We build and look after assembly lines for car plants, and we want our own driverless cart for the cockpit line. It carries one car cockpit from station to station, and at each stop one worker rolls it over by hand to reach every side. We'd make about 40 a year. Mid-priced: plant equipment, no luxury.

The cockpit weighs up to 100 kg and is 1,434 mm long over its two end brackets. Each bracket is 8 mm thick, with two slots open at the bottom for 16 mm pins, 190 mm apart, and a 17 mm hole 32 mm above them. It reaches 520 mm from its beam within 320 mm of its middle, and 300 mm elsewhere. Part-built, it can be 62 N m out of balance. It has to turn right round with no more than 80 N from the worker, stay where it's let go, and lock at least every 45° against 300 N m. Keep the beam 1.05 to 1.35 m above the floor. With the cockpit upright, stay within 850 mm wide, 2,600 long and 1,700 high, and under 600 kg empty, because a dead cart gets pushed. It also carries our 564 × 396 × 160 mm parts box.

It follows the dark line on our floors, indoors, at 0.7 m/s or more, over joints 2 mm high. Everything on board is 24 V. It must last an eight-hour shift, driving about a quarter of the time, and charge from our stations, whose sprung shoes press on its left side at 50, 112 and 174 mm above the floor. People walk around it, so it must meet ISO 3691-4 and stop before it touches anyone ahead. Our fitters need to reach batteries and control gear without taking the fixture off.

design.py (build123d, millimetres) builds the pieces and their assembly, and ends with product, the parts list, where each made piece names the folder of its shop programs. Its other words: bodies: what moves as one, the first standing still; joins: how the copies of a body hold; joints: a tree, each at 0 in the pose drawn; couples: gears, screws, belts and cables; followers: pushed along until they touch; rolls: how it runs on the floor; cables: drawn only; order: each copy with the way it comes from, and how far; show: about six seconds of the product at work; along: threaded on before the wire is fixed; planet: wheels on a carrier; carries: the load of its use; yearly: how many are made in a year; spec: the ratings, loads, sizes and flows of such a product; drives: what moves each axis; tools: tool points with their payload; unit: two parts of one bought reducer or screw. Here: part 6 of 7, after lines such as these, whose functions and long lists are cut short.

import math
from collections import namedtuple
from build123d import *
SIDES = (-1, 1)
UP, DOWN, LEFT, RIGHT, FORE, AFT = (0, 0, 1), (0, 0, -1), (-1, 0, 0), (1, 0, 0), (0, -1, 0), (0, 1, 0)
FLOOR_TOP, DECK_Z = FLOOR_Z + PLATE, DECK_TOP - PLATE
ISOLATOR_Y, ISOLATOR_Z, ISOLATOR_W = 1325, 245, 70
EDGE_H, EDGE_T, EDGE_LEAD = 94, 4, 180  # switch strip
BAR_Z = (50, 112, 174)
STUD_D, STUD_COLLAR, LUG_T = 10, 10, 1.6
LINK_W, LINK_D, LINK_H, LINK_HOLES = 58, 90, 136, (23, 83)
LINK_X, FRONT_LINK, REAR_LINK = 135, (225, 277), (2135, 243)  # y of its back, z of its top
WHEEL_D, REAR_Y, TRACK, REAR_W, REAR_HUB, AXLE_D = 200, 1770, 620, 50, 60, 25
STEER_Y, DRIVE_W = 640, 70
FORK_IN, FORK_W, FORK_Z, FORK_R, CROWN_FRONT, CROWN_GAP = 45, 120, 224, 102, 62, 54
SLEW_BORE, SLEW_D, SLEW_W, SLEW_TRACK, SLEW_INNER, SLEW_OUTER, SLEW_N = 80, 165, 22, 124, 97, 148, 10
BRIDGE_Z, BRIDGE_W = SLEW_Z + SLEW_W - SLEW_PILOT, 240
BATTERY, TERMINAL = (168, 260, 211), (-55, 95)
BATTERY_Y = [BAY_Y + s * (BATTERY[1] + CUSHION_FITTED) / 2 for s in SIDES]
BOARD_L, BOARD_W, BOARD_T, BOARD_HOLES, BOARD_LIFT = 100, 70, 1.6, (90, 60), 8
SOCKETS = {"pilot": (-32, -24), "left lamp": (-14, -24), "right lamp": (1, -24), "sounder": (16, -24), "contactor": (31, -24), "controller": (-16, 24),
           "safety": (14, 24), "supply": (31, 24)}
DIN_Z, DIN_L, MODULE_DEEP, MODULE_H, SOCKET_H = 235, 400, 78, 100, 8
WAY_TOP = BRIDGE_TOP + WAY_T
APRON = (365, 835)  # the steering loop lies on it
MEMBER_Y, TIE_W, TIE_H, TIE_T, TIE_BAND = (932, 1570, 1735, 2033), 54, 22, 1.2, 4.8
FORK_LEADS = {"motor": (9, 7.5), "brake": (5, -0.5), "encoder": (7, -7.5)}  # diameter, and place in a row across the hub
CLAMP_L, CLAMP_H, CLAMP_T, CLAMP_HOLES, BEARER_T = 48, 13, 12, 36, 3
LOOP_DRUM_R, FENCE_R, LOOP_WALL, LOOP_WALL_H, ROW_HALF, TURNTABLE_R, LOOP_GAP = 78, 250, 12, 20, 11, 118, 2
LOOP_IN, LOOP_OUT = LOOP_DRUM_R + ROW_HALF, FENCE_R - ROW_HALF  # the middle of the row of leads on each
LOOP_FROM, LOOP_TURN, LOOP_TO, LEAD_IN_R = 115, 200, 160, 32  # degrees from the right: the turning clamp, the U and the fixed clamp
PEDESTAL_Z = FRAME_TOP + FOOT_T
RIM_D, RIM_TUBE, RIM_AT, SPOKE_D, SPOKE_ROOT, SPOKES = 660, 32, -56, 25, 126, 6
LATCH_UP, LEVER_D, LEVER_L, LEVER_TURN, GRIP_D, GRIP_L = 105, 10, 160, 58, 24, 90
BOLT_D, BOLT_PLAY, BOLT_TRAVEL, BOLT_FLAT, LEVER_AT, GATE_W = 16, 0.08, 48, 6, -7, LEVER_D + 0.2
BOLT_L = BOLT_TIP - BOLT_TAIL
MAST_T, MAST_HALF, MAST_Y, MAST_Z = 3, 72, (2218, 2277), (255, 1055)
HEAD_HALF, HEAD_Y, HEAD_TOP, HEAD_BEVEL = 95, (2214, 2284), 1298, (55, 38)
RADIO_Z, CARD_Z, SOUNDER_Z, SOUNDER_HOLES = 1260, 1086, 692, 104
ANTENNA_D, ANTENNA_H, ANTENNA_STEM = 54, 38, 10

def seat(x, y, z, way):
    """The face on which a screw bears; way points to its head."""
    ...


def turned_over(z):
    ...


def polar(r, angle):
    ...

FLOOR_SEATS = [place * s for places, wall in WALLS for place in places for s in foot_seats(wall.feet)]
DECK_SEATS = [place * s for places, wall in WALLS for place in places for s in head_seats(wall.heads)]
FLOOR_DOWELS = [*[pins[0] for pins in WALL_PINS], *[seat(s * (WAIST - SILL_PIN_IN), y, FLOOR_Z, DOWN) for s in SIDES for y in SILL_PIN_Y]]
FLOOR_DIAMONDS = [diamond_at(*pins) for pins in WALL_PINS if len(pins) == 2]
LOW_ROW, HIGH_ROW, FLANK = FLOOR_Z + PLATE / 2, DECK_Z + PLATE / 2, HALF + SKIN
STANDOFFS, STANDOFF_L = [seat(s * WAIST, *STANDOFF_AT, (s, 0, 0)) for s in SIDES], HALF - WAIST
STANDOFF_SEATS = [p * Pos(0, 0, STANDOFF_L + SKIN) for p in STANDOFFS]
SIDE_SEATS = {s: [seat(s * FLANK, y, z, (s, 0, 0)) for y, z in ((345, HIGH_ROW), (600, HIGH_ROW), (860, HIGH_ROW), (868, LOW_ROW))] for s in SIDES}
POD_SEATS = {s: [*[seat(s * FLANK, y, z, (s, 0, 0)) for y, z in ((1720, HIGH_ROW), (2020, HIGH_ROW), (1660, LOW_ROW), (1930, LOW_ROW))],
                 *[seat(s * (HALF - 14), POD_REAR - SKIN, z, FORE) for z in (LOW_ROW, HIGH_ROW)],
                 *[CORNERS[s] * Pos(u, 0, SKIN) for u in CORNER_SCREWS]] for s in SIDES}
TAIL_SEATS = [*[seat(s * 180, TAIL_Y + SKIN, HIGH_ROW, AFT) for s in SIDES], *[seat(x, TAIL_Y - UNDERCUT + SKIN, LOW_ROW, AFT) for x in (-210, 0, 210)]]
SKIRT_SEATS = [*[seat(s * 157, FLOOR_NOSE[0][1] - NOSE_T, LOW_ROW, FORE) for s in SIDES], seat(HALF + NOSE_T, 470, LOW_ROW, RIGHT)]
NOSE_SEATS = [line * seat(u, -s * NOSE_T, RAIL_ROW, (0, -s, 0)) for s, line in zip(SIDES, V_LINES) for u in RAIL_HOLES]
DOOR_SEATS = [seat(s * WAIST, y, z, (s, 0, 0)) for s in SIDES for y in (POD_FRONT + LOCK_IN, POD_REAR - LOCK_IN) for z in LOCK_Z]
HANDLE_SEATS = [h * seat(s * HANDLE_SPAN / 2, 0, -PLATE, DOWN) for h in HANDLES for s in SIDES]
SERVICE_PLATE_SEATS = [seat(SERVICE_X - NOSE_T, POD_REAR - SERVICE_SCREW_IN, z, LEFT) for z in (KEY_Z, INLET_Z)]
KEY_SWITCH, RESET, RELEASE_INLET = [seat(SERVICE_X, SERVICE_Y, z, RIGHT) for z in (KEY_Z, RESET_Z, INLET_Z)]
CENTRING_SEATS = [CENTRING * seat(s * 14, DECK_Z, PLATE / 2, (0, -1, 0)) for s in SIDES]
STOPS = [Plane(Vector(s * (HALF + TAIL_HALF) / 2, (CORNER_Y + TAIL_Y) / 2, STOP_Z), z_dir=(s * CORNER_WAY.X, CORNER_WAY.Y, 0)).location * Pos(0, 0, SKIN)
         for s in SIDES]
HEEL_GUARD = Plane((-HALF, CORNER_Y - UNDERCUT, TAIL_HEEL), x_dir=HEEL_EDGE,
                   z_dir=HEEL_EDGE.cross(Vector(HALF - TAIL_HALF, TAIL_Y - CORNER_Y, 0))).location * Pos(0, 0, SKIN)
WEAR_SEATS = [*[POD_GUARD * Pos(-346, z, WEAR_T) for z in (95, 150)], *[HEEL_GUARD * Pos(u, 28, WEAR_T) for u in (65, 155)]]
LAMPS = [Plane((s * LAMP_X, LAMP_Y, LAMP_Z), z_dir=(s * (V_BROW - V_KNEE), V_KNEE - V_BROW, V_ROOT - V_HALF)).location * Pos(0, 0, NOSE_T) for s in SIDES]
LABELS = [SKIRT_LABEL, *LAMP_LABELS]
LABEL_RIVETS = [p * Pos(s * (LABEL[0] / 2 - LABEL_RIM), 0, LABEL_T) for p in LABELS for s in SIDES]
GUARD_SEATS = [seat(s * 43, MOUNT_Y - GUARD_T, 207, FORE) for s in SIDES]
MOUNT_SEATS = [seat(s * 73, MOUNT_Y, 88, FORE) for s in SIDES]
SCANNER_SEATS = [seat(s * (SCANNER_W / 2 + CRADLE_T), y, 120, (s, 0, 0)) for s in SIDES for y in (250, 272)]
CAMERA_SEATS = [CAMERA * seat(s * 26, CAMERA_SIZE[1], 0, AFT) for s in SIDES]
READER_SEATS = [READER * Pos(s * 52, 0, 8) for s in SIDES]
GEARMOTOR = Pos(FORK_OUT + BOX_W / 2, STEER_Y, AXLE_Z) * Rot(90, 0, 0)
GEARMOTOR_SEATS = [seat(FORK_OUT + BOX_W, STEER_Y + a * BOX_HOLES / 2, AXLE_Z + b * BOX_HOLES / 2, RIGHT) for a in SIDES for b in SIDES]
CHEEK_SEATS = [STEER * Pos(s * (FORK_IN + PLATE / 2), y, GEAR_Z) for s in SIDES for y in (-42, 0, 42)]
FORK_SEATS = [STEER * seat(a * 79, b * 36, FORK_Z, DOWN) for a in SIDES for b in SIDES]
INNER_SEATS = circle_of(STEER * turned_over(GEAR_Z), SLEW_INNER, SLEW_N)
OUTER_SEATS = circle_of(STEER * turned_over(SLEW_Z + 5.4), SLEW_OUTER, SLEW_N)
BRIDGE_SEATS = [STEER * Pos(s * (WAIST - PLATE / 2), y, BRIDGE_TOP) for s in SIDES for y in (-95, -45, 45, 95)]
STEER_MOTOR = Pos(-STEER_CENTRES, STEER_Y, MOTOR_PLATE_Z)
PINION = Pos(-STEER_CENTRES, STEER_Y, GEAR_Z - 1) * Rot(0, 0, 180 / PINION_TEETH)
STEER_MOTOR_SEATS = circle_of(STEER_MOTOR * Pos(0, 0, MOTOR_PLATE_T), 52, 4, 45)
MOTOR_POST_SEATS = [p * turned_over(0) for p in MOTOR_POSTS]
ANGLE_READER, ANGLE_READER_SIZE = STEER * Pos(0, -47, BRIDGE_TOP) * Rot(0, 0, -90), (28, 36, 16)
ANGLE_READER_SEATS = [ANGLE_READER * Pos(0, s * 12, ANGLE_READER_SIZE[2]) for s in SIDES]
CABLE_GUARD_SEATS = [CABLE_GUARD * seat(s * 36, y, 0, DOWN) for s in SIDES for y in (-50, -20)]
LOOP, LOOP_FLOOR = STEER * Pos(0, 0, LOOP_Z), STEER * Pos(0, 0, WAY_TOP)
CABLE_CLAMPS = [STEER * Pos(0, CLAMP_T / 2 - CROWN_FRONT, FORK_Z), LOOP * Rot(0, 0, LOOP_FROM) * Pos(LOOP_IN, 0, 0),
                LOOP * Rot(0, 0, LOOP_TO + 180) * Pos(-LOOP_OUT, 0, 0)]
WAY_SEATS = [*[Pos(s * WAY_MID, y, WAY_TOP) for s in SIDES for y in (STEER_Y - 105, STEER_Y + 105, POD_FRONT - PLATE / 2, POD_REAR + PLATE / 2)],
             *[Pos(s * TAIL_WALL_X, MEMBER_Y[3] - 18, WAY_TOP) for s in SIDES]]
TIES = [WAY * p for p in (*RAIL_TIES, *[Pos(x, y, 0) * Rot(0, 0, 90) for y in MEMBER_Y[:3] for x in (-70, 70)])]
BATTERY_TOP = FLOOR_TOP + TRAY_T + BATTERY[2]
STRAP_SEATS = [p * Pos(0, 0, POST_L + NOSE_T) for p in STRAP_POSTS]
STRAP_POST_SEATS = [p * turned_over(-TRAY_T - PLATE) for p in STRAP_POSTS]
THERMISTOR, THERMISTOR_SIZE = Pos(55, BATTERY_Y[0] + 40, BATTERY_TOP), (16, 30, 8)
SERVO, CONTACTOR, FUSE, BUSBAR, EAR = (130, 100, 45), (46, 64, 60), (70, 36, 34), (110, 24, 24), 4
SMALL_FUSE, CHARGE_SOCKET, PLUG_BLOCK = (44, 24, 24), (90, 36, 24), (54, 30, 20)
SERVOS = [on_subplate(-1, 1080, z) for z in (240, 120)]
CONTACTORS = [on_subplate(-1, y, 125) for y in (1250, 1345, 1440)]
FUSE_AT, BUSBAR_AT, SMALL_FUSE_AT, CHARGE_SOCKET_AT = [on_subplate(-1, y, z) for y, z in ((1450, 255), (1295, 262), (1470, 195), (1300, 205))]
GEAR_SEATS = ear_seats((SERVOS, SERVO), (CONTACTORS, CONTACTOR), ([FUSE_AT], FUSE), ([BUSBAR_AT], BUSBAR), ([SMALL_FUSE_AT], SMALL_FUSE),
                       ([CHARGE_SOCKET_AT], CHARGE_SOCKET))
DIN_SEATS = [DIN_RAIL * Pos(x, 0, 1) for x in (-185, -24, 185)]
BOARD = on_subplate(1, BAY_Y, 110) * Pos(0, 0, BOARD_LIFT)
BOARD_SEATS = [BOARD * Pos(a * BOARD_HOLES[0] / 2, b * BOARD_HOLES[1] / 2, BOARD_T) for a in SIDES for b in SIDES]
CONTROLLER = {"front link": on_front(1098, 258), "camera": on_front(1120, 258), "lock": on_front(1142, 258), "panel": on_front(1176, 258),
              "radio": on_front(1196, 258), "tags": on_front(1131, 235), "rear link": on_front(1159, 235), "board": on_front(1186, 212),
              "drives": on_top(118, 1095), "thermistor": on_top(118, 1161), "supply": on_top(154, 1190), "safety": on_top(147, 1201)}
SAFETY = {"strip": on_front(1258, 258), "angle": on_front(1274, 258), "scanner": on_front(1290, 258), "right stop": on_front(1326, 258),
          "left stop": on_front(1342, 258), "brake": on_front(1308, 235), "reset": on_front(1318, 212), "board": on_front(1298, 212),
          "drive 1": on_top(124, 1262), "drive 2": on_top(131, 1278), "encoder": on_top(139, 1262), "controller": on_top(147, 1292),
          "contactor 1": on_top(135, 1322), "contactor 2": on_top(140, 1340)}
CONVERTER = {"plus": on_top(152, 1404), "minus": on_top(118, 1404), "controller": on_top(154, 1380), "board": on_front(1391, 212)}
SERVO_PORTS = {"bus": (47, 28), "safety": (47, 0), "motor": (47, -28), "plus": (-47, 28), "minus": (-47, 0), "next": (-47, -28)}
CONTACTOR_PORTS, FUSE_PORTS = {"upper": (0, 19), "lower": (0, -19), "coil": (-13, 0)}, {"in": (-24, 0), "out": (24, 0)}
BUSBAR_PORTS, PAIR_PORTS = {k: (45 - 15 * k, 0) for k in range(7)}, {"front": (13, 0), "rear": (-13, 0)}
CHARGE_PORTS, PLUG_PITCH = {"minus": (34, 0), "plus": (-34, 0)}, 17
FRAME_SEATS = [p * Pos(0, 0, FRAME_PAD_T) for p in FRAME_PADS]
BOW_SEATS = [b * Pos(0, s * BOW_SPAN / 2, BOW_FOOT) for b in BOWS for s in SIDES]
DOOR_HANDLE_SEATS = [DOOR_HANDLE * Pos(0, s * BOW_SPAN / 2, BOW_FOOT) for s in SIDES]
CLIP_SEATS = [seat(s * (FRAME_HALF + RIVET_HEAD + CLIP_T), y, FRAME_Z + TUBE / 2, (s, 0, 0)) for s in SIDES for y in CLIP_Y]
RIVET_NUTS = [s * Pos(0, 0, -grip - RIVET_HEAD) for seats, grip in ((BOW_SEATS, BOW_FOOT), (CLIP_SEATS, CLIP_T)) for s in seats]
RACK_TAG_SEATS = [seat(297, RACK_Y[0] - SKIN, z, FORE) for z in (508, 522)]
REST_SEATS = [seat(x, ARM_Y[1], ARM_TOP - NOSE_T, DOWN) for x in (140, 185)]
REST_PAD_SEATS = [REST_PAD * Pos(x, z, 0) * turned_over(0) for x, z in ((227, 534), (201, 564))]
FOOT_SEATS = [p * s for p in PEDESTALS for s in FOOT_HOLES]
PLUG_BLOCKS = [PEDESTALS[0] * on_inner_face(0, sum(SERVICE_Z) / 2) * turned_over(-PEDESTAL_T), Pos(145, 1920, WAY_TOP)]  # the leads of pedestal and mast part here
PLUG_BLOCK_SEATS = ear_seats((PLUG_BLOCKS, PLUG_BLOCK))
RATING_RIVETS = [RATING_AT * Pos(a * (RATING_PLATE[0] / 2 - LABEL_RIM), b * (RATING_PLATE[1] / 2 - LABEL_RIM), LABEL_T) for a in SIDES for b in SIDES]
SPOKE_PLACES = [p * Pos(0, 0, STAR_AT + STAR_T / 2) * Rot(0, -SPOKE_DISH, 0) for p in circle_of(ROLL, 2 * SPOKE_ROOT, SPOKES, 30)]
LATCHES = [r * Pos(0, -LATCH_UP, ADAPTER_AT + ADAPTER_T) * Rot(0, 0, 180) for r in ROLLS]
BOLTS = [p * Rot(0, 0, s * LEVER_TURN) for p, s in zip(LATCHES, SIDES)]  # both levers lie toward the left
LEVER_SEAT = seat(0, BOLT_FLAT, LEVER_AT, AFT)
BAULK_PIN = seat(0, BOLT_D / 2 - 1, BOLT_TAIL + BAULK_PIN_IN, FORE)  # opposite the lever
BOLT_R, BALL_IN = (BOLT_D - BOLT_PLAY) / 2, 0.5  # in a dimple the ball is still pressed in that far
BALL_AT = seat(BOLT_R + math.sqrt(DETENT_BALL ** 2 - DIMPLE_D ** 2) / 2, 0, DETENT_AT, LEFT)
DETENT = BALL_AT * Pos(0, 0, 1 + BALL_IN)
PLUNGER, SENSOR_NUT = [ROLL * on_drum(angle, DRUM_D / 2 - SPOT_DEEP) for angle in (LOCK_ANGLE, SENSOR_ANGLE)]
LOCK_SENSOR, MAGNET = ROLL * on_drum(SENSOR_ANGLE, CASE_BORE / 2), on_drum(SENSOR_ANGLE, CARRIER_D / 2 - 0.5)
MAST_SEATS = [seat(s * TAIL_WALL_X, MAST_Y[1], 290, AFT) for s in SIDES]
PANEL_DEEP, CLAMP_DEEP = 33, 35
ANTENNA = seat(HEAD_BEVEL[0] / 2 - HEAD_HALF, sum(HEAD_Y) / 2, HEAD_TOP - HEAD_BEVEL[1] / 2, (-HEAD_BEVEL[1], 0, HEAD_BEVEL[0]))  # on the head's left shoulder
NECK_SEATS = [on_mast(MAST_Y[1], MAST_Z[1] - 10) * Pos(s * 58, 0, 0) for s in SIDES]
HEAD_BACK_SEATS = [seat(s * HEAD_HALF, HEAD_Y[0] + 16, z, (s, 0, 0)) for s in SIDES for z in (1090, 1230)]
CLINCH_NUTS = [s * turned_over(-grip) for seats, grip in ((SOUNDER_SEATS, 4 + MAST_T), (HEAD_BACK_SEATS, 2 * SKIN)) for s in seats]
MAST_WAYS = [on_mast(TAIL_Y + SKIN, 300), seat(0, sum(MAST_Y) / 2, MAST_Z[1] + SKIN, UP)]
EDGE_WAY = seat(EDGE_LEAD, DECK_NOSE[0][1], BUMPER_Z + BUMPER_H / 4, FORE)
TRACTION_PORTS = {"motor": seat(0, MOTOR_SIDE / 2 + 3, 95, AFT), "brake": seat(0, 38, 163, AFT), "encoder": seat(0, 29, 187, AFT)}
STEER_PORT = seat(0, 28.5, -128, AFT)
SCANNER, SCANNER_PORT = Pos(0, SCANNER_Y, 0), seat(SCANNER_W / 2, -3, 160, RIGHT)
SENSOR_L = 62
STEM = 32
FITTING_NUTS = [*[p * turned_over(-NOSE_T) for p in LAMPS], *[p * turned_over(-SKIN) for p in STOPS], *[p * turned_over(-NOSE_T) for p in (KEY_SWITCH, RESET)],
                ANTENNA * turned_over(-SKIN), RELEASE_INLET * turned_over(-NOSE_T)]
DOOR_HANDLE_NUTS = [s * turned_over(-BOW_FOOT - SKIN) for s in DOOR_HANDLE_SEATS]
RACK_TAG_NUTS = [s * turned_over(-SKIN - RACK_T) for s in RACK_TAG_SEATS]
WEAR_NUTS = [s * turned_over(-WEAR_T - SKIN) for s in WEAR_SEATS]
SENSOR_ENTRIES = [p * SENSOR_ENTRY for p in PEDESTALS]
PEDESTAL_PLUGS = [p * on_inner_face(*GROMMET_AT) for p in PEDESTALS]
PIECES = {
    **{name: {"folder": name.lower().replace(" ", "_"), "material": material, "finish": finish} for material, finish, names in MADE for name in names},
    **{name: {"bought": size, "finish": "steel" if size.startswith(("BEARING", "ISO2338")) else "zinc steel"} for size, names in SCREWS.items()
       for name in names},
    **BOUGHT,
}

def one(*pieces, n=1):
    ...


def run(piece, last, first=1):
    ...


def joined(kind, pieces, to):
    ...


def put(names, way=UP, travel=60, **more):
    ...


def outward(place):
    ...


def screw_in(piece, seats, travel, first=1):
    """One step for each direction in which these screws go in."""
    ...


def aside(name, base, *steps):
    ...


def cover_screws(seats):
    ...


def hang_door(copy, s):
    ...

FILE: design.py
def pedestal_steps(n, face):
    out, inward = (FORE, AFT) if n == 1 else (AFT, FORE)
    bearing = lambda k: one("Trunnion bearing outer ring", "Trunnion bearing inner ring", n=k)
    return [
        aside(f"pedestal {n}", face, put(f"Head plate-{n}", inward), put(f"Pedestal shell-{n}", inward, 220), put(f"Pedestal foot-{n}", DOWN),
              put(f"Pedestal cap-{n}"), put(f"Baulk ring-{n}", inward)),
        # The trunnion is pressed in against a tube under the inner ring; the last bearing goes on by a ram that bears on both its rings
        aside(f"spindle {n}", f"Bearing housing-{n}", put(bearing(2 * n), inward), put(f"Trunnion-{n}", inward, 130), put(f"Bearing sleeve-{n}", out, 110),
              put(bearing(2 * n - 1), out)),
        aside(f"adapter {n}", f"Adapter arm-{n}", put(run("Locating pin", 2 * n, 2 * n - 1), inward), put(f"Guide knob-{n}", inward),
              put(f"Knob screw-{n}", inward), put(f"Latch barrel-{n}", out), put(f"Adapter plate-{n}", DOWN), put(run("Arm screw", 3 * n, 3 * n - 2), out)),
    ]


def trunnion_steps(n, spacer, end):
    out, inward = (FORE, AFT) if n == 1 else (AFT, FORE)
    return [
        put(f"Pedestal grommet-{n}", outward(PEDESTAL_PLUGS[n - 1]), 20), put(f"Sensor grommet-{n}", outward(SENSOR_ENTRIES[n - 1]), 20),
        put(f"Service cover-{n}", out, 30), put(run("Pedestal screw", 6 * n, 6 * n - 5), out, 20),
        put(spacer, out), put(f"@spindle {n}", out, 280), put(run("Housing screw", 4 * n, 4 * n - 3), out, 90),
        *[put(piece, out) for piece in end],
        put(f"Trunnion end screw-{n}", out), put(f"@adapter {n}", inward), put(run("Adapter screw", 6 * n, 6 * n - 5), inward),
    ]


def latch_steps(n):
    """Fitted with a cockpit on the pins, so that both keepers are set to the same level. The bolt goes in over the pedestal with its pin upward."""
    s, place = SIDES[n - 1], LATCHES[n - 1]
    return [
        aside(f"bolt {n}", f"Latch bolt-{n}", put(f"Baulk pin-{n}", outward(BOLTS[n - 1] * BAULK_PIN), 25)),
        {"put": [f"@bolt {n}"], "turn": {"at": tuple(place.position), "axis": outward(place), "angle": s * (180 - LEVER_TURN)}, "path": [(0, s * BOLT_L, 0)]},
        put(f"Clamping lever-{n}", outward(BOLTS[n - 1] * LEVER_SEAT), 30),
        put(one("Detent body", "Detent ball", n=n), outward(LATCHES[n - 1] * DETENT * turned_over(0)), 20),
        put(f"Latch keeper-{n}"), put(run("Latch keeper screw", 2 * n, 2 * n - 1)),
    ]


TRACTION_PARTS = one("Traction gearbox", "Traction output", "Traction stator", "Traction rotor", "Traction brake", "Traction encoder")
STEERING_PARTS = one("Steering gearbox", "Steering stator", "Steering rotor", "Steering output")
COCKPIT_PARTS = [*one("Cockpit beam", "Cockpit dash", "Cockpit lining", "Cockpit heater", "Cockpit shaft", "Cockpit harness"), *run("Cockpit pipe", 2)]
FRAME_RAIL_COPIES = one("Left frame rail", "Right frame rail")
FLOOR_PIN_COPIES = [*run("Floor dowel", len(FLOOR_DOWELS)), *run("Floor diamond pin", len(FLOOR_DIAMONDS))]
CROWN_PIN_COPIES = [*run("Crown dowel", 2), *run("Crown diamond pin", 2)]
ORDER = [
    # Chassis walls and rear wheels
    {"put": ["Floor plate-1"]}, put(FLOOR_PIN_COPIES, UP, 40), put([*run("Bulkhead", 2), *run("Nose rail", 2)]),
    put([*run("Drive wall", 2), *run("Tail wall", 2), "Nose post-1", *run("Inner cheek", 2), *run("Outer cheek", 2)]),
    aside("service", "Service plate-1", put([*one("Release switch", "Release lock")], RIGHT), put(one("Reset body", "Reset button"), RIGHT),
          put("Release inlet-1", RIGHT), put([*run("Panel nut", 6, 5), "Panel nut-8"], LEFT, 40)),
    aside("post", "Door post-4", put("@service", LEFT), *screw_in("Service plate screw", SERVICE_PLATE_SEATS, 25)),
    put(run("Door post", 3)), put("@post"), *screw_in("Floor screw", FLOOR_SEATS, 50), *screw_in("Panel standoff", STANDOFFS, 20),
    *[step for n, way in ((1, RIGHT), (2, LEFT)) for step in (put(one("Rear wheel bearings", "Rear wheel centre", "Rear wheel tread", n=n), UP, 340),
        put(f"Rear axle-{n}", way, 115), put(f"Keeper screw-{n}", way, 30))],
    put("Tag reader-1"), *screw_in("Tag reader screw", READER_SEATS, 30),
    put("Line camera-1", AFT), *screw_in("Camera screw", CAMERA_SEATS, 70),
    # Steered drive
    aside("axle", "Drive axle-1", put("Axle key-1", UP, 15), put(one("Axle bearing outer ring", "Axle bearing inner ring"), LEFT, 25),
          put("Axle washer-2", LEFT), put("Axle screw-2", LEFT)),
    aside("fork", "Fork crown-1", put(CROWN_PIN_COPIES), put("Cable guard-1", DOWN), *screw_in("Cable guard screw", CABLE_GUARD_SEATS, 20),
          put("Cable clamp-1"), put(run("Cable clamp screw", 2)), put(run("Fork cheek", 2), DOWN), *screw_in("Cheek screw", CHEEK_SEATS, 50),
          put(one("Drive wheel centre", "Drive wheel tread"), DOWN, 160), put("@axle", LEFT, 230), put("Axle spacer-1", RIGHT, 130),
          put(one("Axle bearing outer ring", "Axle bearing inner ring", n=2), RIGHT, 120)),
    aside("gear", "Steering gear-1", put("Stop pin-1")),
    aside("steering motor", STEERING_PARTS, put("Motor plate-1"), *screw_in("Steering motor screw", STEER_MOTOR_SEATS, 30),
          put("Pinion key-1", outward(PINION * Rot(0, 90, 0)), 10),
          put("Steering pinion-1"), put("Pinion washer-1"), put("Pinion screw-1")),

    aside("drive", "Bridge-1", put([*run("Stop pin", 3, 2), *run("Bridge dowel", 2)]), put(one("Slewing outer ring", "Slewing inner ring"), DOWN),
          *screw_in("Outer ring screw", OUTER_SEATS, 45),
          put("Steering hub-1", DOWN, 70), put("@gear", DOWN), *screw_in("Inner ring screw", INNER_SEATS, 50), put("@fork", DOWN),
          *screw_in("Fork screw", FORK_SEATS, 40),
          put("Axle key-2", UP, 15), put(TRACTION_PARTS, RIGHT, 100), *screw_in("Gearmotor screw", GEARMOTOR_SEATS, 110), put("Axle washer-1", RIGHT),
          put("Axle screw-1", RIGHT),
          put(run("Motor post", 4), DOWN), put("@steering motor", LEFT, 100), *screw_in("Motor post screw", MOTOR_POST_SEATS, 85)),
    put("@drive", UP, 350), *screw_in("Bridge screw", BRIDGE_SEATS, 50),
    # Battery bay
    *[aside(name, base, put(pads, way, 20)) for name, base, pads, way in (
        ("front post", "Strap post-1", "Battery pad-1", AFT), ("rear post", "Strap post-2", "Battery pad-2", FORE),
        ("battery", "Battery-1", "Battery pad-3", AFT), ("strap", "Battery strap-1", run("Battery pad", 5, 4), DOWN))],
    put(one("Battery tray", "Power subplate", "Signal subplate")), put(run("Bay screw", 10), UP, 25), put("@front post", UP, 310), put("@rear post", UP, 310),
    *screw_in("Strap post screw", STRAP_POST_SEATS, 50),
    put("@battery", UP, 310), put("Battery-2", UP, 310), put("Thermistor-1"), put("@strap"), *screw_in("Strap screw", STRAP_SEATS, 30),
    put([*run("Servo drive", 2), *run("Contactor", 3), *one("Main fuse", "Return busbar", "Release fuse", "Charge socket")], LEFT),
    *screw_in("Control gear screw", GEAR_SEATS, 20),
    aside("rail", "DIN rail-1", put("Controller-1", FORE, 170), put("Safety controller-1", AFT, 220), put("Converter-1", AFT, 100)), put("@rail", RIGHT),
    *screw_in("DIN rail screw", DIN_SEATS, 15),
    put(run("Board standoff", 4), RIGHT, 15), put("Interface board-1", RIGHT), *screw_in("Board screw", BOARD_SEATS, 12),
    # Harness
    aside("tray", "Harness tray-1", put(run("Clinch nut", 9, 7), DOWN, 10), put("Plug block-2"), put(run("Control gear screw", 20, 19), UP, 20)),
    aside("turntable", "Cable arm-1", put("Loop drum-1"), put(run("Loop screw", 3), DOWN, 20)),
    put("@tray", UP, 190), *screw_in("Tray screw", WAY_SEATS, 25), put("Loop floor-1"), put(run("Loop screw", 5, 4), UP, 20), put("Loop fence-1"),
    put(run("Fence screw", 3), UP, 40), put("@turntable"), put("Angle ring-1"), put("Angle reader-1"),
    *screw_in("Angle reader screw", ANGLE_READER_SEATS, 30), put(run("Cable clamp", 3, 2)), put([*run("Cable clamp screw", 4, 3), *run("Tray clamp screw", 2)]),
    {"put": run("Cable tie", len(TIES)), "in_place": "tied"},
    # Deck
    *[aside(f"link {n}", f"Link hanger-{n}", put(f"Data link-{n}", way), put(run("Link screw", 2 * n, 2 * n - 1), back, 20))
      for n, way, back in ((1, FORE, AFT), (2, AFT, FORE))],
    aside("isolator", "Isolator bracket-1", put(one("Isolator", "Isolator handle"), LEFT, 70), put(run("Isolator screw", 4), LEFT, 20)),
    aside("deck", "Deck-1", put([*run("Loop handle", 2), "Centring block-1"]), *screw_in("Handle screw", HANDLE_SEATS, 40),
          *screw_in("Centring screw", CENTRING_SEATS, 45), put(run("Deck plug", 4)),
          put("Bumper backing-1", DOWN), put(run("Backing screw", 5), DOWN, 100), put("@link 1", DOWN), put("@link 2", DOWN), put("@isolator", DOWN),
          put(run("Hanger screw", 6), DOWN, 40)),
    # Nose and scanner
    aside("nose", "Nose panel-1", put("Nose grommet-1", FORE, 20), *screw_in("Label plate", LABELS[1:], 10, 2), *screw_in("Label rivet", LABEL_RIVETS[2:], 15, 3),
          *[step for n in (1, 2) for step in (put(one("Lamp base", "Lamp dome", n=n), outward(LAMPS[n - 1])),
                                              put(f"Panel nut-{n}", outward(FITTING_NUTS[n - 1]), 40))]),
    aside("skirt", "Skirt-1", put("Ramp shoe-1", LEFT), put(run("Bar screw", 13, 12), RIGHT, 20), *screw_in("Label plate", LABELS[:1], 10),
          *screw_in("Label rivet", LABEL_RIVETS[:2], 15)),
    put("@skirt", FORE, 400), *cover_screws(SKIRT_SEATS),
    put("@nose", FORE, 320), *screw_in("Nose screw", NOSE_SEATS, 25),
    aside("scanner", "Scanner mount-1", put("Scanner cradle-1", FORE), put(run("Scanner screw", 2), FORE, 20),
          put(one("Scanner case", "Scanner optics"), FORE, 110), *screw_in("Scanner screw", SCANNER_SEATS, 20, 3)),
    put("@scanner", UP, 300), *screw_in("Mount screw", MOUNT_SEATS, 40),
    aside("guard", "Scanner guard-1", put("Guard stud-1"), put("Stud screw-1", DOWN, 25)), put("@guard", FORE, 140), *screw_in("Guard bolt", GUARD_SEATS, 45),
    put("@deck", UP, 250), *screw_in("Deck screw", DECK_SEATS, 50), put(one("Steering lid", "Battery lid")), put(run("Lid screw", 8), UP, 20),
    # Covers
    aside("door", "Right door-1", put("Bow handle-5", RIGHT), *screw_in("Door handle screw", DOOR_HANDLE_SEATS, 70),
          *screw_in("Door handle nut", DOOR_HANDLE_NUTS, 20)),
    hang_door("Left door-1", -1), hang_door("@door", 1), *screw_in("Door lock", DOOR_SEATS, 25),
    aside("contacts", "Left side panel-1", put([*run("Power bar", 2), "Pilot bar-1", "Ramp horn-1"], LEFT), put(run("Bar screw", 11), RIGHT, 20),
          put([*run("Power pad", 2), *run("Pilot pad", 2)], LEFT), put(run("Pad sleeve", 8), RIGHT, 35), put(run("Pad washer", 8), RIGHT, 10),
          put(run("Pad screw", 8), RIGHT, 45)),
    put("@contacts", LEFT, 80), put("Right side panel-1", RIGHT, 80), *cover_screws(SIDE_SEATS[-1]), *cover_screws(SIDE_SEATS[1]),
    *screw_in("Standoff screw", STANDOFF_SEATS, 20),
    aside("pod 1", "Left pod cover-1", put("Pod guard-1", FORE), put("Heel guard-1", outward(HEEL_GUARD)), *screw_in("Wear plate screw", WEAR_SEATS, 20),
          *screw_in("Wear plate nut", WEAR_NUTS, 12),
          put(one("Upper strip", "Lower strip"), LEFT), put(run("Strip screw", 8), RIGHT, 20),
          put(one("Stop button body", "Stop button head"), outward(STOPS[0])), put("Panel nut-3", outward(FITTING_NUTS[2]), 40)),
    aside("pod 2", "Right pod cover-1", put(one("Stop button body", "Stop button head", n=2), outward(STOPS[1])),
          put("Panel nut-4", outward(FITTING_NUTS[3]), 40)),
    put("@pod 1", LEFT, 110), put("@pod 2", RIGHT, 110), *cover_screws(POD_SEATS[-1]), *cover_screws(POD_SEATS[1]), put("Tail cover-1", AFT, 220),
    *cover_screws(TAIL_SEATS),
    put("Mast grommet-1", AFT, 20), put("Switch strip-1", FORE, 280), put("Bumper-1", FORE, 330),
    # Fixture
    aside("frame", "Left frame rail-1", put([*run("Cross tube", 2), *run("Sole plate", 2)], RIGHT), put("Right frame rail-1", RIGHT), put("Frame end-1", FORE),
          put("Frame end-2", AFT),
          put(run("Frame pad", 8), DOWN), put(run("Cross arm", 2)), *screw_in("Rivet nut", RIVET_NUTS, 30), put([*run("Foot dowel", 2), *run("Foot diamond pin", 2)])),
    *pedestal_steps(1, "Front pedestal face-1"), *pedestal_steps(2, "Rear pedestal face-1"),
    aside("fixture", "@frame", put("@pedestal 1"), put("@pedestal 2"), *screw_in("Foot screw", FOOT_SEATS, 70), put("Column rest-1"),
          *screw_in("Rest screw", REST_SEATS, 25), put("Rest pad-1", AFT), *screw_in("Rest pad screw", REST_PAD_SEATS, 30)),
    put("@fixture", UP, 80), *screw_in("Frame bolt", FRAME_SEATS, 90), put(run("Bow handle", 4)), *screw_in("Bow screw", BOW_SEATS, 70),
    put(["Blanking plate-1"], FORE), put(one("Tag holder", "Data tag"), FORE), put(run("Pedestal screw", 15, 13), FORE, 20),
    put("Rating plate-1", FORE), *screw_in("Rating plate rivet", RATING_RIVETS, 15),
    put("Plug block-1", FORE, 220), *screw_in("Pedestal screw", PLUG_BLOCK_SEATS[:2], 20, 16),
    *[aside(f"planet {n}", f"Planet-{n}", put(f"Planet bush-{n}", FORE, 25)) for n in (1, 2, 3)],
    aside("carrier", "Planet carrier-1", *[put(f"@planet {n}", FORE, 25) for n in (1, 2, 3)], put(run("Planet pin", 3), FORE, 40),
          put("Travel magnet-1", outward(LOCK_SENSOR), 15)),
    *trunnion_steps(1, "Case back-1", ["@carrier", "Carrier washer-1"]),
    *trunnion_steps(2, "Housing spacer-1", ["Friction ring-1", "End collar-1"]),
    put(one("Plunger body", "Plunger"), outward(PLUNGER)), put("Proximity switch-1", outward(LOCK_SENSOR)), put("Switch nut-1", outward(LOCK_SENSOR)),
    aside("lid", "Case lid-1", put(one("Sun bearing outer ring", "Sun bearing inner ring"), AFT, 25), put("Sun shaft-1", AFT), put("Sun key-1", RIGHT, 15)),
    put("Ring gear-1", FORE), put("@lid", FORE), put(run("Case screw", 6), FORE),
    put(one("No-back case", "No-back input", "No-back output"), FORE), put(run("No-back screw", 6), FORE, 25), put("Hub key-1", RIGHT, 15),
    aside("spider", "Rim-1", *[put(f"Spoke-{n}", outward(p * Rot(0, -90, 0)), 30) for n, p in enumerate(SPOKE_PLACES, 1)], put("Star-1", FORE)),
    aside("handwheel", "@spider", put("Hub-1", FORE), put(run("Hub screw", 8), FORE, 25), put("Hub ring-1", FORE)),
    put("@handwheel", FORE, 110), put("Hub disc-1", FORE), put(["Hub end screw-1", *run("Hub disc screw", 2)], FORE, 35),
    aside("rack", "Rack end-1", put(run("Rack side", 2), AFT), put("Rack end-2", AFT), put(run("Rack clip", 4), DOWN, 90), put("Rack guide-1", LEFT),
          put("Rack guide-2", RIGHT),
          put("Rack tag-1", FORE), *screw_in("Rack tag screw", RACK_TAG_SEATS, 20), *screw_in("Rack tag nut", RACK_TAG_NUTS, 12)),
    put("@rack", UP, 120), *screw_in("Clip screw", CLIP_SEATS, 40), put("Parts box-1", UP, 70),
    # Mast and load
    aside("mast", "Mast-1", put(run("Clinch nut", 2), FORE, 10), put("Mast back-1", FORE), put("Head shell-1")),
    aside("head back", "Head back-1", *screw_in("Clinch nut", CLINCH_NUTS[2:], 10, 3)),
    aside("display", "@mast", put("Mast grommet-2", UP, 15), put(one("Touch panel", "Screen"), AFT), put(one("Radio", "Card rail", "Sounder", "Notice plate"), AFT),
          put("Antenna-1", outward(ANTENNA), 20), put("Panel nut-7", outward(FITTING_NUTS[6]), 15),
          put("Panel clamp-1", FORE, 80), put(run("Head screw", 6), FORE, 20),
          put(run("Head screw", 8, 7), AFT, 20), put("@head back", FORE), *screw_in("Head back screw", [*HEAD_BACK_SEATS, *NECK_SEATS], 20)),
    put("@display", UP, 240), *screw_in("Mast screw", MAST_SEATS, 35),
    put(COCKPIT_PARTS, UP, 750), *latch_steps(1), *latch_steps(2),
]

JOINS = [
    # MIG fillet welds: frame, pedestals, handwheel and mast. TIG: the stainless rack
    *joined("weld", [*run("Cross tube", 2), *run("Sole plate", 2), *run("Frame end", 2), *run("Cross arm", 2)], FRAME_RAIL_COPIES),
    *joined("weld", run("Frame pad", 4), FRAME_RAIL_COPIES[:1]), *joined("weld", run("Frame pad", 8, 5), FRAME_RAIL_COPIES[1:]),
    *[[*one("Frame end", "Sole plate", n=n), "weld"] for n in (1, 2)],
    *[join for n, face in ((1, "Front pedestal face-1"), (2, "Rear pedestal face-1")) for join in
      (*joined("weld", one("Head plate", "Pedestal shell", "Pedestal foot", "Pedestal cap", n=n), [face]),
       *joined("weld", one("Pedestal foot", "Pedestal cap", "Baulk ring", n=n), [f"Pedestal shell-{n}"]))],
    *joined("weld", run("Spoke", 6), one("Rim", "Star")),
    *joined("weld", one("Mast back", "Head shell"), ["Mast-1"]),
    *joined("weld", run("Rack side", 2), run("Rack end", 2)), *[[*one("Rack guide", "Rack side", n=n), "weld"] for n in (1, 2)],
    *joined("weld", ["Rack clip-1", "Rack clip-3"], ["Rack end-1"]), *joined("weld", ["Rack clip-2", "Rack clip-4"], ["Rack end-2"]),
    *joined("press", run("Axle bearing inner ring", 2), ["Drive axle-1"]),
    *joined("press", FLOOR_PIN_COPIES, ["Floor plate-1"]), *joined("press", run("Bridge dowel", 2), ["Bridge-1"]),
    *joined("press", CROWN_PIN_COPIES, ["Fork crown-1"]),
    ["Sun bearing outer ring-1", "Case lid-1", "press"], ["Sun bearing inner ring-1", "Sun shaft-1", "press"],
    *[join for n in (1, 2) for join in (*joined("press", run("Trunnion bearing outer ring", 2 * n, 2 * n - 1), [f"Bearing housing-{n}"]),
                                        *joined("press", run("Trunnion bearing inner ring", 2 * n, 2 * n - 1), [f"Trunnion-{n}"]),
                                        *joined("press", [*run("Locating pin", 2 * n, 2 * n - 1), f"Latch barrel-{n}"], [f"Adapter arm-{n}"]),
                                        *joined("press", one("Foot dowel", "Foot diamond pin", n=n), [f"Sole plate-{n}"]))],
    *[[*one("Baulk pin", "Latch bolt", n=n), "press"] for n in (1, 2)],
    *[[*one("Planet bush", "Planet", n=n), "press"] for n in (1, 2, 3)], *joined("press", run("Planet pin", 3), ["Planet carrier-1"]),
    ["Stop pin-1", "Steering gear-1", "press"], *joined("press", run("Stop pin", 3, 2), ["Bridge-1"]),
    *joined("press", run("Clinch nut", 2), ["Mast-1"]), *joined("press", run("Clinch nut", 6, 3), ["Head back-1"]),
    *joined("press", run("Clinch nut", 9, 7), ["Harness tray-1"]), *joined("tie", run("Cable tie", len(TIES)), ["Harness tray-1"]),
    *[[f"Rivet nut-{n}", FRAME_RAIL_COPIES[p.position.X > 0], "crimp"] for n, p in enumerate(RIVET_NUTS, 1)],
    *joined("press", run("Deck plug", 4), ["Deck-1"]),  # they grip by soft ribs
    ["Angle ring-1", "Steering hub-1", "glue"], ["Hub ring-1", "Hub-1", "glue"], ["Screen-1", "Touch panel-1", "glue"], ["Notice plate-1", "Mast-1", "glue"],
    ["Friction ring-1", "Bearing housing-2", "glue"], *joined("glue", one("Bumper", "Bumper backing"), ["Switch strip-1"]),
    ["Travel magnet-1", "Planet carrier-1", "glue"], *joined("glue", ["Thermistor-1", "Battery pad-3"], ["Battery-1"]),
    *[[*one("Battery pad", "Strap post", n=n), "glue"] for n in (1, 2)], *joined("glue", run("Battery pad", 5, 4), ["Battery strap-1"]),
    *joined("clamp", one("Controller", "Safety controller", "Converter"), ["DIN rail-1"]),  # by sprung clips, which also snap on from the front
    *joined("rests", ["Parts box-1"], run("Rack side", 2)), *joined("rests", ["Cockpit beam-1"], run("Locating pin", 4)),
]

LATCH_ENDS = ("front", "rear")
BODIES = {
    "chassis": ["Floor plate-1"],  # with the isolator's handle, the release's lock and the buttons' heads, which move within their bought units
    "fork": [*one("Slewing inner ring", "Steering hub", "Steering gear", "Stop pin", "Angle ring", "Fork crown", "Traction gearbox", "Traction stator",
                  "Traction brake", "Traction encoder", "Cable guard", "Cable arm", "Loop drum"), *run("Loop screw", 3),
             *CROWN_PIN_COPIES, *run("Cable guard screw", 4), *run("Cable clamp", 2), *run("Cable clamp screw", 4),
             *run("Inner ring screw", SLEW_N), *run("Fork screw", 4), *run("Fork cheek", 2), *run("Cheek screw", 6), *run("Axle bearing outer ring", 2),
             *run("Gearmotor screw", 4)],
    "drive wheel": [*one("Drive axle", "Drive wheel centre", "Drive wheel tread", "Axle spacer", "Traction output"), *run("Axle washer", 2), *run("Axle screw", 2),
                    *run("Axle key", 2), *run("Axle bearing inner ring", 2)],
    "traction rotor": ["Traction rotor-1"],
    "pinion": one("Steering output", "Steering pinion", "Pinion key", "Pinion washer", "Pinion screw"),
    "steering rotor": ["Steering rotor-1"],
    "left wheel": one("Rear wheel centre", "Rear wheel tread"),
    "right wheel": one("Rear wheel centre", "Rear wheel tread", n=2),
    # The rear trunnion turns with the front one through the cockpit; empty, its open latch stands in the keeper and holds it level
    "cradle": [*one("Travel magnet", "Planet carrier", "Carrier washer", "End collar"), *run("Trunnion", 2), *run("Trunnion bearing inner ring", 4),
               *run("Bearing sleeve", 2), *run("Trunnion end screw", 2),
               *run("Planet pin", 3), *run("Adapter plate", 2), *run("Adapter screw", 12), *run("Adapter arm", 2), *run("Arm screw", 6),
               *run("Locating pin", 4), *run("Guide knob", 2), *run("Knob screw", 2),
               *run("Latch barrel", 2), *run("Detent body", 2), *COCKPIT_PARTS],
    **{f"{end} latch": one("Latch bolt", "Baulk pin", "Clamping lever", n=n) for n, end in enumerate(LATCH_ENDS, 1)},
    **{f"{end} detent": one("Detent ball", n=n) for n, end in enumerate(LATCH_ENDS, 1)},
    "handwheel": [*one("Sun shaft", "Sun bearing inner ring", "Sun key", "No-back output", "No-back input", "Hub key", "Hub", "Hub ring", "Hub disc",
                       "Hub end screw", "Star", "Rim"),
                  *run("Hub disc screw", 2), *run("Hub screw", 8), *run("Spoke", SPOKES)],
    **{f"planet {n}": one("Planet", "Planet bush", n=n) for n in (1, 2, 3)},
    "plunger": ["Plunger-1"],
}


def hinge(name, on, moves, place, axis, **more):
    return {"name": name, "type": "hinge", "on": on, "moves": moves, "at": tuple(place.position), "axis": axis, **more}


def latch_joints(n, end):
    """The lever is raised upright, and the bolt then drawn outward; the ball clicks in at each place."""
    s, place = SIDES[n - 1], LATCHES[n - 1]
    return [{"name": f"{end} latch", "type": "turn-slide", "on": "cradle", "moves": f"{end} latch", "at": tuple(place.position), "axis": (0, s, 0),
             "range": {"slide": [0, BOLT_TRAVEL], "turn": sorted([0, 2 * s * LEVER_TURN])}, "after": {f"{end} latch.turn": s * LEVER_TURN},
             "holds_by": one("Detent ball", "Latch bolt", n=n)},
            {"name": f"{end} detent", "type": "slide", "on": "cradle", "moves": f"{end} detent", "at": tuple((place * BALL_AT).position),
             "axis": outward(place * BALL_AT * turned_over(0)), "range": [-BALL_IN, 2 - BALL_IN]}]


def bent(d, body, way):
    """Points along a way of straight runs, bent at a little over three diameters."""
    points, through = [Vector(p) for p in way], []
    runs = [(q - p).normalized() for p, q in zip(points, points[1:])]
    for k, point in enumerate(points):
        before, after = runs[max(k - 1, 0)], runs[min(k, len(runs) - 1)]
        back = 3.2 * d * math.tan(math.radians(before.get_angle(after) / 2))
        ends = [(point - before * back, before), (point + after * back, after)] if back > 0.01 else [(point, before)]
        through += [[body, tuple(p), tuple(u)] for p, u in ends]
    return through


def cable(d, colour, *way):
    return {"d": d, "finish": f"{colour} rubber", "through": bent(d, "chassis", way)}


def curled(body, d, centre, r, angles, rise=0):
    """Points along an arc on the loop's floor, about a centre seen from the steering axis; it may start that much higher."""
    way = math.copysign(90, angles[-1] - angles[0])
    lift = lambda angle: rise * ((angles[-1] - angle) / (angles[-1] - angles[0])) ** 2
    return [[body, tuple(LOOP.position + Vector(centre) + Vector(*polar(r, a), d / 2 + lift(a))), (*polar(1, a + way), 0)] for a in angles]


def fork_lead(name, colour, on_fork, lane, onward):
    """From its socket through the clamp over the tyre, up the hub and round into the clamp on the turntable; along the drum, through the U and back along
    the fence to the clamp there; and on into a lane of the tray: over the motor's lead, if that lies nearer the middle."""
    d, row = FORK_LEADS[name]
    at = lambda x, y, z: (x, STEER_Y + y, z)
    (*_, last), low, inner, outer = on_fork, FORK_Z + d / 2, LOOP_IN + row, LOOP_OUT - row
    lead_in = Vector(polar(LOOP_IN - LEAD_IN_R, LOOP_FROM)) + Vector(polar(CLAMP_T / 2, LOOP_FROM - 90))
    heading = math.degrees(math.atan2(lead_in.Y, lead_in.X) - math.asin(LEAD_IN_R / lead_in.length))
    entry = curled("fork", d, lead_in, LEAD_IN_R + row, (heading - 90, (heading - 90 + LOOP_FROM) / 2, LOOP_FROM), rise=ROW_HALF)
    fast = [tip(GEARMOTOR * TRACTION_PORTS[name]), *[at(*p) for p in on_fork[:-1]], at(*last, low), at(row, last[1], low), at(row, 0, low), at(row, 0, DECK_Z),
            entry[0][1]]
    loop = [*curled("fork", d, (0, 0), inner, (LOOP_FROM + 5, (LOOP_FROM + LOOP_TURN) / 2, LOOP_TURN)),
            *curled("chassis", d, polar((inner + outer) / 2, LOOP_TURN), (outer - inner) / 2, (LOOP_TURN + 120, LOOP_TURN + 60, LOOP_TURN))]
    clamped, past = [(CABLE_CLAMPS[2] * Pos(row, y, d / 2)).position for y in (-CLAMP_T / 2, CLAMP_T + 1)]
    over = STEER_Y + BRIDGE_W / 2 + 5 - row
    to_lane = [(lane, over, LOW)] if row > 0 else [(past.X, over, HIGH), (lane, over, HIGH), (lane, APRON[1], HIGH), (lane, APRON[1] + 30, LOW)]
    return {"d": d, "finish": f"{colour} rubber",
            "through": [*bent(d, "fork", fast), *entry[1:], *loop, *bent(d, "chassis", [clamped, past, *to_lane, *onward])]}


def tip(socket, beyond=0):
    return (socket * Pos(0, 0, SOCKET_H + beyond)).position


def stem(place, beyond=0):
    return (place * Pos(0, 0, -STEM - beyond)).position


def stud(place, size, port, beside=0):
    """The end of a stud or socket on a piece of the power gear."""
    return tip(place * Pos(port[0] + beside, port[1], size[2]))


def lug(end, way):
    """Where a ring terminal leaves a stud, upward (1) or downward (-1)."""
    return end + Vector(3, 0, 7 * way)


def out_to(x, end):
    """The last run across the vehicle, from x to that end."""
    return (x, end.Y, end.Z), end


def jumper(x, start, end):
    return *out_to(x, start)[::-1], *out_to(x, end)


def drop(x, end):
    """From a lane of the tray down to a socket that faces outward."""
    return (x, end.Y, LOW), *out_to(x, end)


def drop_into(socket):
    """From the lane over a socket that faces up."""
    return (socket.position.X, socket.position.Y, LOW), tip(socket)


def change_lane(y, x, onward):
    """Across the tray to the right, over the leads that lie there already, and into a lane: rearward (1) or forward (-1)."""
    return (145, y, LOW), (180, y, HIGH), (x, y, HIGH), (x, y + 40 * onward, HIGH), (x, y + 70 * onward, LOW)


def on_board(socket, pin=0, lift=0):
    return (BOARD * Pos(SOCKETS[socket][0] + pin, SOCKETS[socket][1], BOARD_T + lift)).position


def block_socket(k, n, side, beyond=0):
    return tip(PLUG_BLOCKS[k] * seat(n * PLUG_PITCH, side * PLUG_BLOCK[1] / 2, PLUG_BLOCK[2] / 2, (0, side, 0)), beyond)


def down_the_pedestal(side):
    """One of two leads, one over the other: in at the grommet, and down to the plug block."""
    entry = [(SENSOR_ENTRIES[0] * Pos(0, 0, z)).position + Vector(0, 0, 2.2 * side) for z in (45, -20 - 4 * side)]
    return *entry, (50 - 6 * side, 305, 1100), block_socket(0, -side, 1, 60), block_socket(0, -side, 1)


def from_the_mast(n):
    """Out through the mast's foot, along the last member of the tray, and into the plug block."""
    x, y, z, socket = 8 * n, MEMBER_Y[3] + 8 * n, MAST_WAYS[0].position.Z, block_socket(1, n, 1)
    return (x, 2238, z), (x, 2150, z), (x, 2090, LOW), (x, y, LOW), (socket.X, y, LOW), block_socket(1, n, 1, 20), socket


def from_the_block(n, x):
    return block_socket(1, n, -1), block_socket(1, n, -1, 15), (x, 1815 + 8 * n, HIGH), (x, 1790, HIGH), (x, 1765, LOW)


def along_member(left, y, right):
    return (left, y, LOW), (right, y, LOW)


def key_terminal(y, z):
    return stem(KEY_SWITCH) + Vector(0, 5 * y, 5 * z)


LOW, HIGH = WAY_TOP + 4, WAY_TOP + 13  # leads that lie on the tray, and those that cross them
POSTS = [Vector(TERMINAL[0], y + s * TERMINAL[1], BATTERY_TOP + SOCKET_H) for y in BATTERY_Y for s in SIDES]
DRIVES = [{name: stud(p, SERVO, port) for name, port in SERVO_PORTS.items()} for p in SERVOS]
RELAYS = [{name: stud(p, CONTACTOR, port) for name, port in CONTACTOR_PORTS.items()} for p in CONTACTORS]
FUSE_IN, FUSE_OUT = [stud(FUSE_AT, FUSE, port) for port in FUSE_PORTS.values()]
RELEASE_OUT, RELEASE_IN = [stud(SMALL_FUSE_AT, SMALL_FUSE, port) for port in PAIR_PORTS.values()]
CHARGE_MINUS, CHARGE_PLUS = [stud(CHARGE_SOCKET_AT, CHARGE_SOCKET, port) for port in CHARGE_PORTS.values()]
RETURNS = [stud(BUSBAR_AT, BUSBAR, port) for port in BUSBAR_PORTS.values()]
SHARED = Vector(0, 3.6, 0)  # two leads on one stud
PAD_X = -FLANK + STUD_COLLAR + LUG_T + 6
PLUNGER_LEAD, SENSOR_LEAD = (PLUNGER * Pos(-13.5, 0, 6)).position, (LOCK_SENSOR * Pos(0, 0, SENSOR_L)).position
SENSOR_BEND, READER_Y, STEER_LEAD = (LOCK_SENSOR * Pos(0, 0, SENSOR_L + 14)).position, ANGLE_READER.position.Y, tip(STEER_MOTOR * STEER_PORT)

# Supply rails
# - Battery, 24 V from two 75 Ah blocks, 60 A fuse, isolator; 16 mm2. Two stop contactors in series feed both servo drives through 10 mm2
#   (traction 21 A, 45 A peak; steering 6 A, 12 A peak).
# - Charge, 28.8 V 20 A (0.27 C) from the power pads through the charge contactor. It closes only when the pilot pads are bridged, and
#   opens when the thermistor on the front block reads 45 C. A flat vehicle is charged at the socket behind the left door, through the main fuse.
# - Logic, 24 V 5 A from the converter (fed through 10 mm2; 3.9 A in all), to the controller and the interface board. The board has two plug-in blade
#   fuses side by side. One of 2 A feeds lamps, sounder and the charge contactor's coil (0.4 A). One of 3 A feeds the safety controller with its scanner,
#   stop contactors, brake, encoders and safe-torque-off inputs (0.33 + 0.17 + 0.48 + 0.5 + 0.16 + 0.06 = 1.7 A). Each sensor is fed by the controller
#   that reads it, and the drives' logic by the controller's bus lead, so that they stay awake in a stop.
# - Brake release, 24 V 0.5 A straight from the battery through a 3 A fuse to the key switch in the right door. Turned, it takes the brake off the
#   safety controller, lifts it, and holds the vehicle stopped: it can then be pushed by its handles, with the isolator off or the main fuse blown.
#   With flat batteries, a portable 24 V pack with its own 3 A fuse feeds the key through the inlet below it. A 3 A diode, sleeved into the plus lead
#   from the release fuse and into that from the inlet, keeps either supply out of the other.
# Drive 1 runs the traction motor and drive 2 the steering motor; each motor's lead carries its Hall sensors.
# The safety controller reads scanner, switch strip, both stop buttons, the reset button, the traction encoder and the angle reader, each in two
# channels but the reset. It so knows speed, direction and curve, chooses the scanner's field, and passes both encoders on to the drives.
# Reverse is barred: scanner and bumper guard the nose only, so the safety controller stops the vehicle as soon as the drive wheel runs 5 mm backward,
# whatever the controller asks. It goes backward only when pushed by hand, with the brake release turned and the drives dead.
# In a stop it cuts both poles of the brake, both drives' safe-torque-off inputs and both stop contactors. The brake's 800 N slow 615 kg by 1.3 m/s2.
# - From 0.785 m/s: 141 mm in the 0.18 s that scanner, safety controller and brake take, and 237 mm of braking, 378 mm. With 10 % for brake wear, 100 mm
#   for the scanner's tolerance and 130 mm for a foot ahead of the scanned shin, the field reaches 650 mm beyond the bumper.
# - Where the scanner is muted, it allows 0.1 m/s: 10 mm until the strip trips, 10 mm in the 0.1 s that follow
#   and 4 mm of braking, 24 mm of the 36 that the bumper's foam gives.
# - With the wheel steered past 70 degrees it allows no driving: it keeps the brake on and drive 1 at safe torque off, and drive 2 can steer back.
# Camera, tag reader, data links, touch panel and radio (with its dome antenna) go to the controller, which talks to the drives and the safety controller by CAN.
# It lets the vehicle start only with the plunger in and the planet carrier's magnet at its proximity switch.
# No lead but the batteries' own crosses the battery hatch. The three from the fork are drag-chain cables for a radius of five diameters;
# between drum and fence they roll at six or more over the whole steering range.
CABLES = [
    # Power
    cable(8, "red", POSTS[1], POSTS[1] + Vector(0, 0, 30), POSTS[2] + Vector(0, 0, 30), POSTS[2]),
    cable(8, "red", POSTS[3], (POSTS[3].X, POSTS[3].Y, HIGH), (lug(FUSE_IN, 1).X, FUSE_IN.Y, HIGH), lug(FUSE_IN, 1)),
    cable(8, "red", *out_to(-250, FUSE_OUT)[::-1], (-250, 1348, FUSE_OUT.Z)),
    cable(8, "red", (-255, 1335, 222), *out_to(-255, RELAYS[1]["upper"] - SHARED)),
    cable(8, "red", *jumper(-202, RELAYS[1]["lower"], RELAYS[0]["lower"])),
    cable(7, "red", *jumper(-210, RELAYS[0]["upper"] + SHARED, DRIVES[0]["plus"])),
    cable(7, "red", *jumper(-198, RELAYS[0]["upper"] - SHARED, DRIVES[1]["plus"])),
    cable(8, "black", POSTS[0], (POSTS[0].X, POSTS[0].Y, LOW), (lug(RETURNS[0], 1).X, POSTS[0].Y, LOW), (lug(RETURNS[0], 1).X, RETURNS[0].Y + 6, HIGH),
          lug(RETURNS[0], 1)),
    cable(7, "black", *jumper(-188, RETURNS[1], DRIVES[0]["minus"])),
    cable(7, "black", *jumper(-222, RETURNS[2], DRIVES[1]["minus"])),
    # Charging
    cable(6, "red", (PAD_X, 775, BAR_Z[2]), (-237, 775, BAR_Z[2]), (-237, 790, LOW), *drop(-237, RELAYS[2]["lower"])),
    cable(6, "red", *jumper(-195, RELAYS[2]["upper"], RELAYS[1]["upper"] + SHARED)),
    cable(6, "black", (PAD_X, 775, BAR_Z[0]), (-318, 775, BAR_Z[0]), (-318, 800, 140), (-245, 800, 140), (-245, 800, LOW), *drop(-245, RETURNS[3])),
    cable(6, "black", *jumper(-160, CHARGE_MINUS, RETURNS[4])),
    cable(6, "red", *out_to(-162, CHARGE_PLUS)[::-1], (lug(FUSE_OUT, -1).X, FUSE_OUT.Y, CHARGE_PLUS.Z), lug(FUSE_OUT, -1)),

    *[cable(4, "grey", (PAD_X, y, BAR_Z[1]), (wall, y, BAR_Z[1]), (wall, rise, BAR_Z[1]), (left, rise, 200), (left, 846, 280), (left, 846, HIGH),
            (left, across_at, HIGH), (right, across_at, HIGH), (right, 960, HIGH), (right, 990, LOW), (right, 1060, LOW), *out_to(right, on_board("pilot", pin, 9)))
      for y, wall, rise, left, across_at, right, pin in ((663, -252, 836, -199, 909, 245.5, 2.2), (757, -260, 846, -204, 914, 241, -2.2))],
    cable(4, "grey", THERMISTOR.position + Vector(0, 0, THERMISTOR_SIZE[2]), (THERMISTOR.position.X, THERMISTOR.position.Y, LOW),
          *drop_into(CONTROLLER["thermistor"])),
    # Motors, brake and encoders
    fork_lead("motor", "orange", [(108, -93)], -213, drop(-213, DRIVES[0]["motor"])),
    fork_lead("brake", "yellow", [(108, -163, 195), (95, -101)], -125, [*along_member(-125, 921, 160), *drop(160, key_terminal(-1, 1))]),
    fork_lead("encoder", "green", [(108, -187, 210), (86, -108.5)], -134, [*along_member(-134, 929, 139), *drop_into(SAFETY["encoder"])]),
    cable(7, "orange", STEER_LEAD, (STEER_LEAD.X, 735, STEER_LEAD.Z), (-228, 800, 190), (-228, 800, LOW), *drop(-228, DRIVES[1]["motor"])),
    cable(4, "green", (ANGLE_READER_SIZE[1] / 2, READER_Y, WAY_TOP - 2), (168, READER_Y, WAY_TOP - 2), (192, READER_Y, HIGH), *change_lane(READER_Y, 212.5, 1)[2:],
          *drop(212.5, tip(SAFETY["angle"]))),
    cable(4, "yellow", *jumper(210, tip(SAFETY["brake"]), key_terminal(-1, -1))),
    cable(4, "grey", *jumper(200, stem(RELEASE_INLET), key_terminal(0, -1.5))),
    cable(4, "red", lug(FUSE_IN, -1), lug(RELEASE_IN, 1)),
    cable(4, "red", *drop(-160, RELEASE_OUT)[::-1], *along_member(-160, 1560, 130), *drop(130, key_terminal(1, 1))),
    cable(4, "black", lug(RETURNS[5], 1), (-124, RETURNS[5].Y, LOW), *along_member(-124, 1555, 125), *drop(125, key_terminal(1, -1))),
    # Control
    cable(7, "red", (-245, ISOLATOR_Y, 270), (-245, ISOLATOR_Y, LOW), *along_member(-245, 1583, 152), *drop_into(CONVERTER["plus"])),
    cable(7, "black", lug(RETURNS[6], 1), (-115, RETURNS[6].Y, LOW), *along_member(-115, 1548, 118), *drop_into(CONVERTER["minus"])),
    cable(5, "grey", *drop_into(CONVERTER["controller"])[::-1], *drop_into(CONTROLLER["supply"])),
    cable(5, "violet", *drop_into(SAFETY["controller"])[::-1], *drop_into(CONTROLLER["safety"])),
    *[cable(d, "grey", *jumper(tip(socket, 3.3 * d).X, tip(socket), on_board(name)))
      for d, socket, name in ((5, CONVERTER["board"], "supply"), (7, CONTROLLER["board"], "controller"), (5, SAFETY["board"], "safety"))],
    *[cable(4, "yellow", *drop(left, RELAYS[k]["coil"])[::-1], *along_member(left, y, socket.position.X), *drop_into(socket))
      for k, left, y, socket in ((0, -200, 1565, SAFETY["contactor 1"]), (1, -204.5, 1570, SAFETY["contactor 2"]))],
    cable(4, "grey", *drop(-209, RELAYS[2]["coil"])[::-1], *along_member(-209, 1575, 145), (145, 1430, LOW), (145, 1430, 160), *out_to(145, on_board("contactor"))),
    cable(5, "violet", *drop_into(CONTROLLER["drives"])[::-1], (118, 953, LOW), (-199, 953, LOW), *drop(-199, DRIVES[0]["bus"])),
    cable(5, "violet", *jumper(-178, DRIVES[0]["next"], DRIVES[1]["bus"])),
    cable(5, "yellow", *drop_into(SAFETY["drive 1"])[::-1], (124, 946, LOW), (-205, 946, LOW), *drop(-205, DRIVES[0]["safety"])),
    cable(5, "yellow", *drop_into(SAFETY["drive 2"])[::-1], (131, 939, LOW), (-145, 939, LOW), (-180, 939, HIGH), (-221, 939, HIGH), (-221, 975, HIGH),
          (-221, 1005, LOW), *drop(-221, DRIVES[1]["safety"])),
    cable(4, "blue", *jumper(220, tip(SAFETY["reset"]), stem(RESET))),
    # From the nose
    cable(6, "black", tip(SCANNER * SCANNER_PORT), (90, 238, 160), (135, 262, 168), (220, 262, 269), (220, 326, 269), (223.5, 362, LOW),
          *drop(223.5, tip(SAFETY["scanner"]))),
    cable(5, "black", (LINK_X + LINK_W / 2, 180, 262), (217.5, 180, 262), (217.5, 240, 280), (217.5, 322, 280), (217.5, 350, LOW),
          *drop(217.5, tip(CONTROLLER["front link"]))),
    cable(4, "yellow", EDGE_WAY.position, (EDGE_LEAD, 100, EDGE_WAY.position.Z), (208, 150, 278), (208, 322, 278), (208, 355, LOW), *drop(208, tip(SAFETY["strip"]))),
    cable(4, "black", stem(LAMPS[1]), stem(LAMPS[1], 14), (305, 430, 262), (203.5, 430, 262), (203.5, 475, LOW), (203.5, 1208, LOW),
          *out_to(203.5, on_board("right lamp"))),
    cable(4, "black", stem(LAMPS[0]), stem(LAMPS[0], 14), (-305, 430, 262), (-235, 430, 262), (-235, 400, LOW), (199, 400, LOW), (199, 1208, LOW),
          (199, 1224, 125), *out_to(199, on_board("left lamp"))),
    cable(6, "green", (0, 356, 195), (0, 356, LOW), (45, 372, LOW), *change_lane(372, 236, 1), *drop(236, tip(CONTROLLER["camera"]))),
    # From the front pedestal
    cable(4, "black", SENSOR_LEAD, SENSOR_BEND, SENSOR_BEND + Vector(0, 85, 0), *down_the_pedestal(-1)),
    cable(4, "black", PLUNGER_LEAD, PLUNGER_LEAD + Vector(0, 35, 0), *down_the_pedestal(1)),
    cable(5, "black", block_socket(0, 0, -1), block_socket(0, 0, -1, 15), (0, 385, PEDESTAL_Z + 10), (0, 385, LOW), *change_lane(385, 230, 1),
          *drop(230, tip(CONTROLLER["lock"]))),
    # From the tail and the mast
    cable(5, "yellow", stem(STOPS[1]), stem(STOPS[1], 40), (209, 2090, LOW), *drop(209, tip(SAFETY["right stop"]))),
    cable(5, "yellow", stem(STOPS[0]), stem(STOPS[0], 40), (-217.5, 2090, LOW), (-217.5, 1736, LOW), *change_lane(1736, 223.5, -1),
          *drop(223.5, tip(SAFETY["left stop"]))),
    cable(5, "black", (-LINK_X - LINK_W / 2, 2160, 222), (-223.5, 2160, 222), (-223.5, 1975, LOW), (-223.5, 1728, LOW), *change_lane(1728, 217.5, -1),
          *drop(217.5, tip(CONTROLLER["rear link"]))),
    cable(5, "black", (0, REAR_Y, FLOOR_TOP + 18), (0, REAR_Y, LOW), (40, 1750, LOW), *change_lane(1750, 243, -1), *drop(243, tip(CONTROLLER["tags"]))),
    cable(4, "black", (-8, MAST_Y[1] - 25, SOUNDER_Z), (-8, 2238, SOUNDER_Z), *from_the_mast(-1)),
    cable(5, "green", (0, HEAD_Y[1] - PANEL_DEEP, 1140), (0, 2232, 1140), (0, 2238, 1060), *from_the_mast(0)),
    cable(5, "green", (0, HEAD_Y[1], RADIO_Z), (8, 2238, RADIO_Z), *from_the_mast(1)),
    cable(3, "black", *[(ANTENNA * Pos(0, 0, -ANTENNA_STEM - beyond)).position for beyond in (0, 13)], (-4.5, 2258, RADIO_Z), (-4.5, HEAD_Y[1], RADIO_Z)),
    cable(4, "black", *from_the_block(-1, 199), (199, 1420, LOW), *out_to(199, on_board("sounder"))),
    cable(5, "green", *from_the_block(0, 230), *drop(230, tip(CONTROLLER["panel"]))),
    cable(5, "green", *from_the_block(1, 236), *drop(236, tip(CONTROLLER["radio"]))),
]

product = {
    "name": "Driverless cockpit carrier with handwheel trunnion",
    "yearly": 40,
    "pieces": PIECES,
    "bodies": BODIES,
    "joins": JOINS,
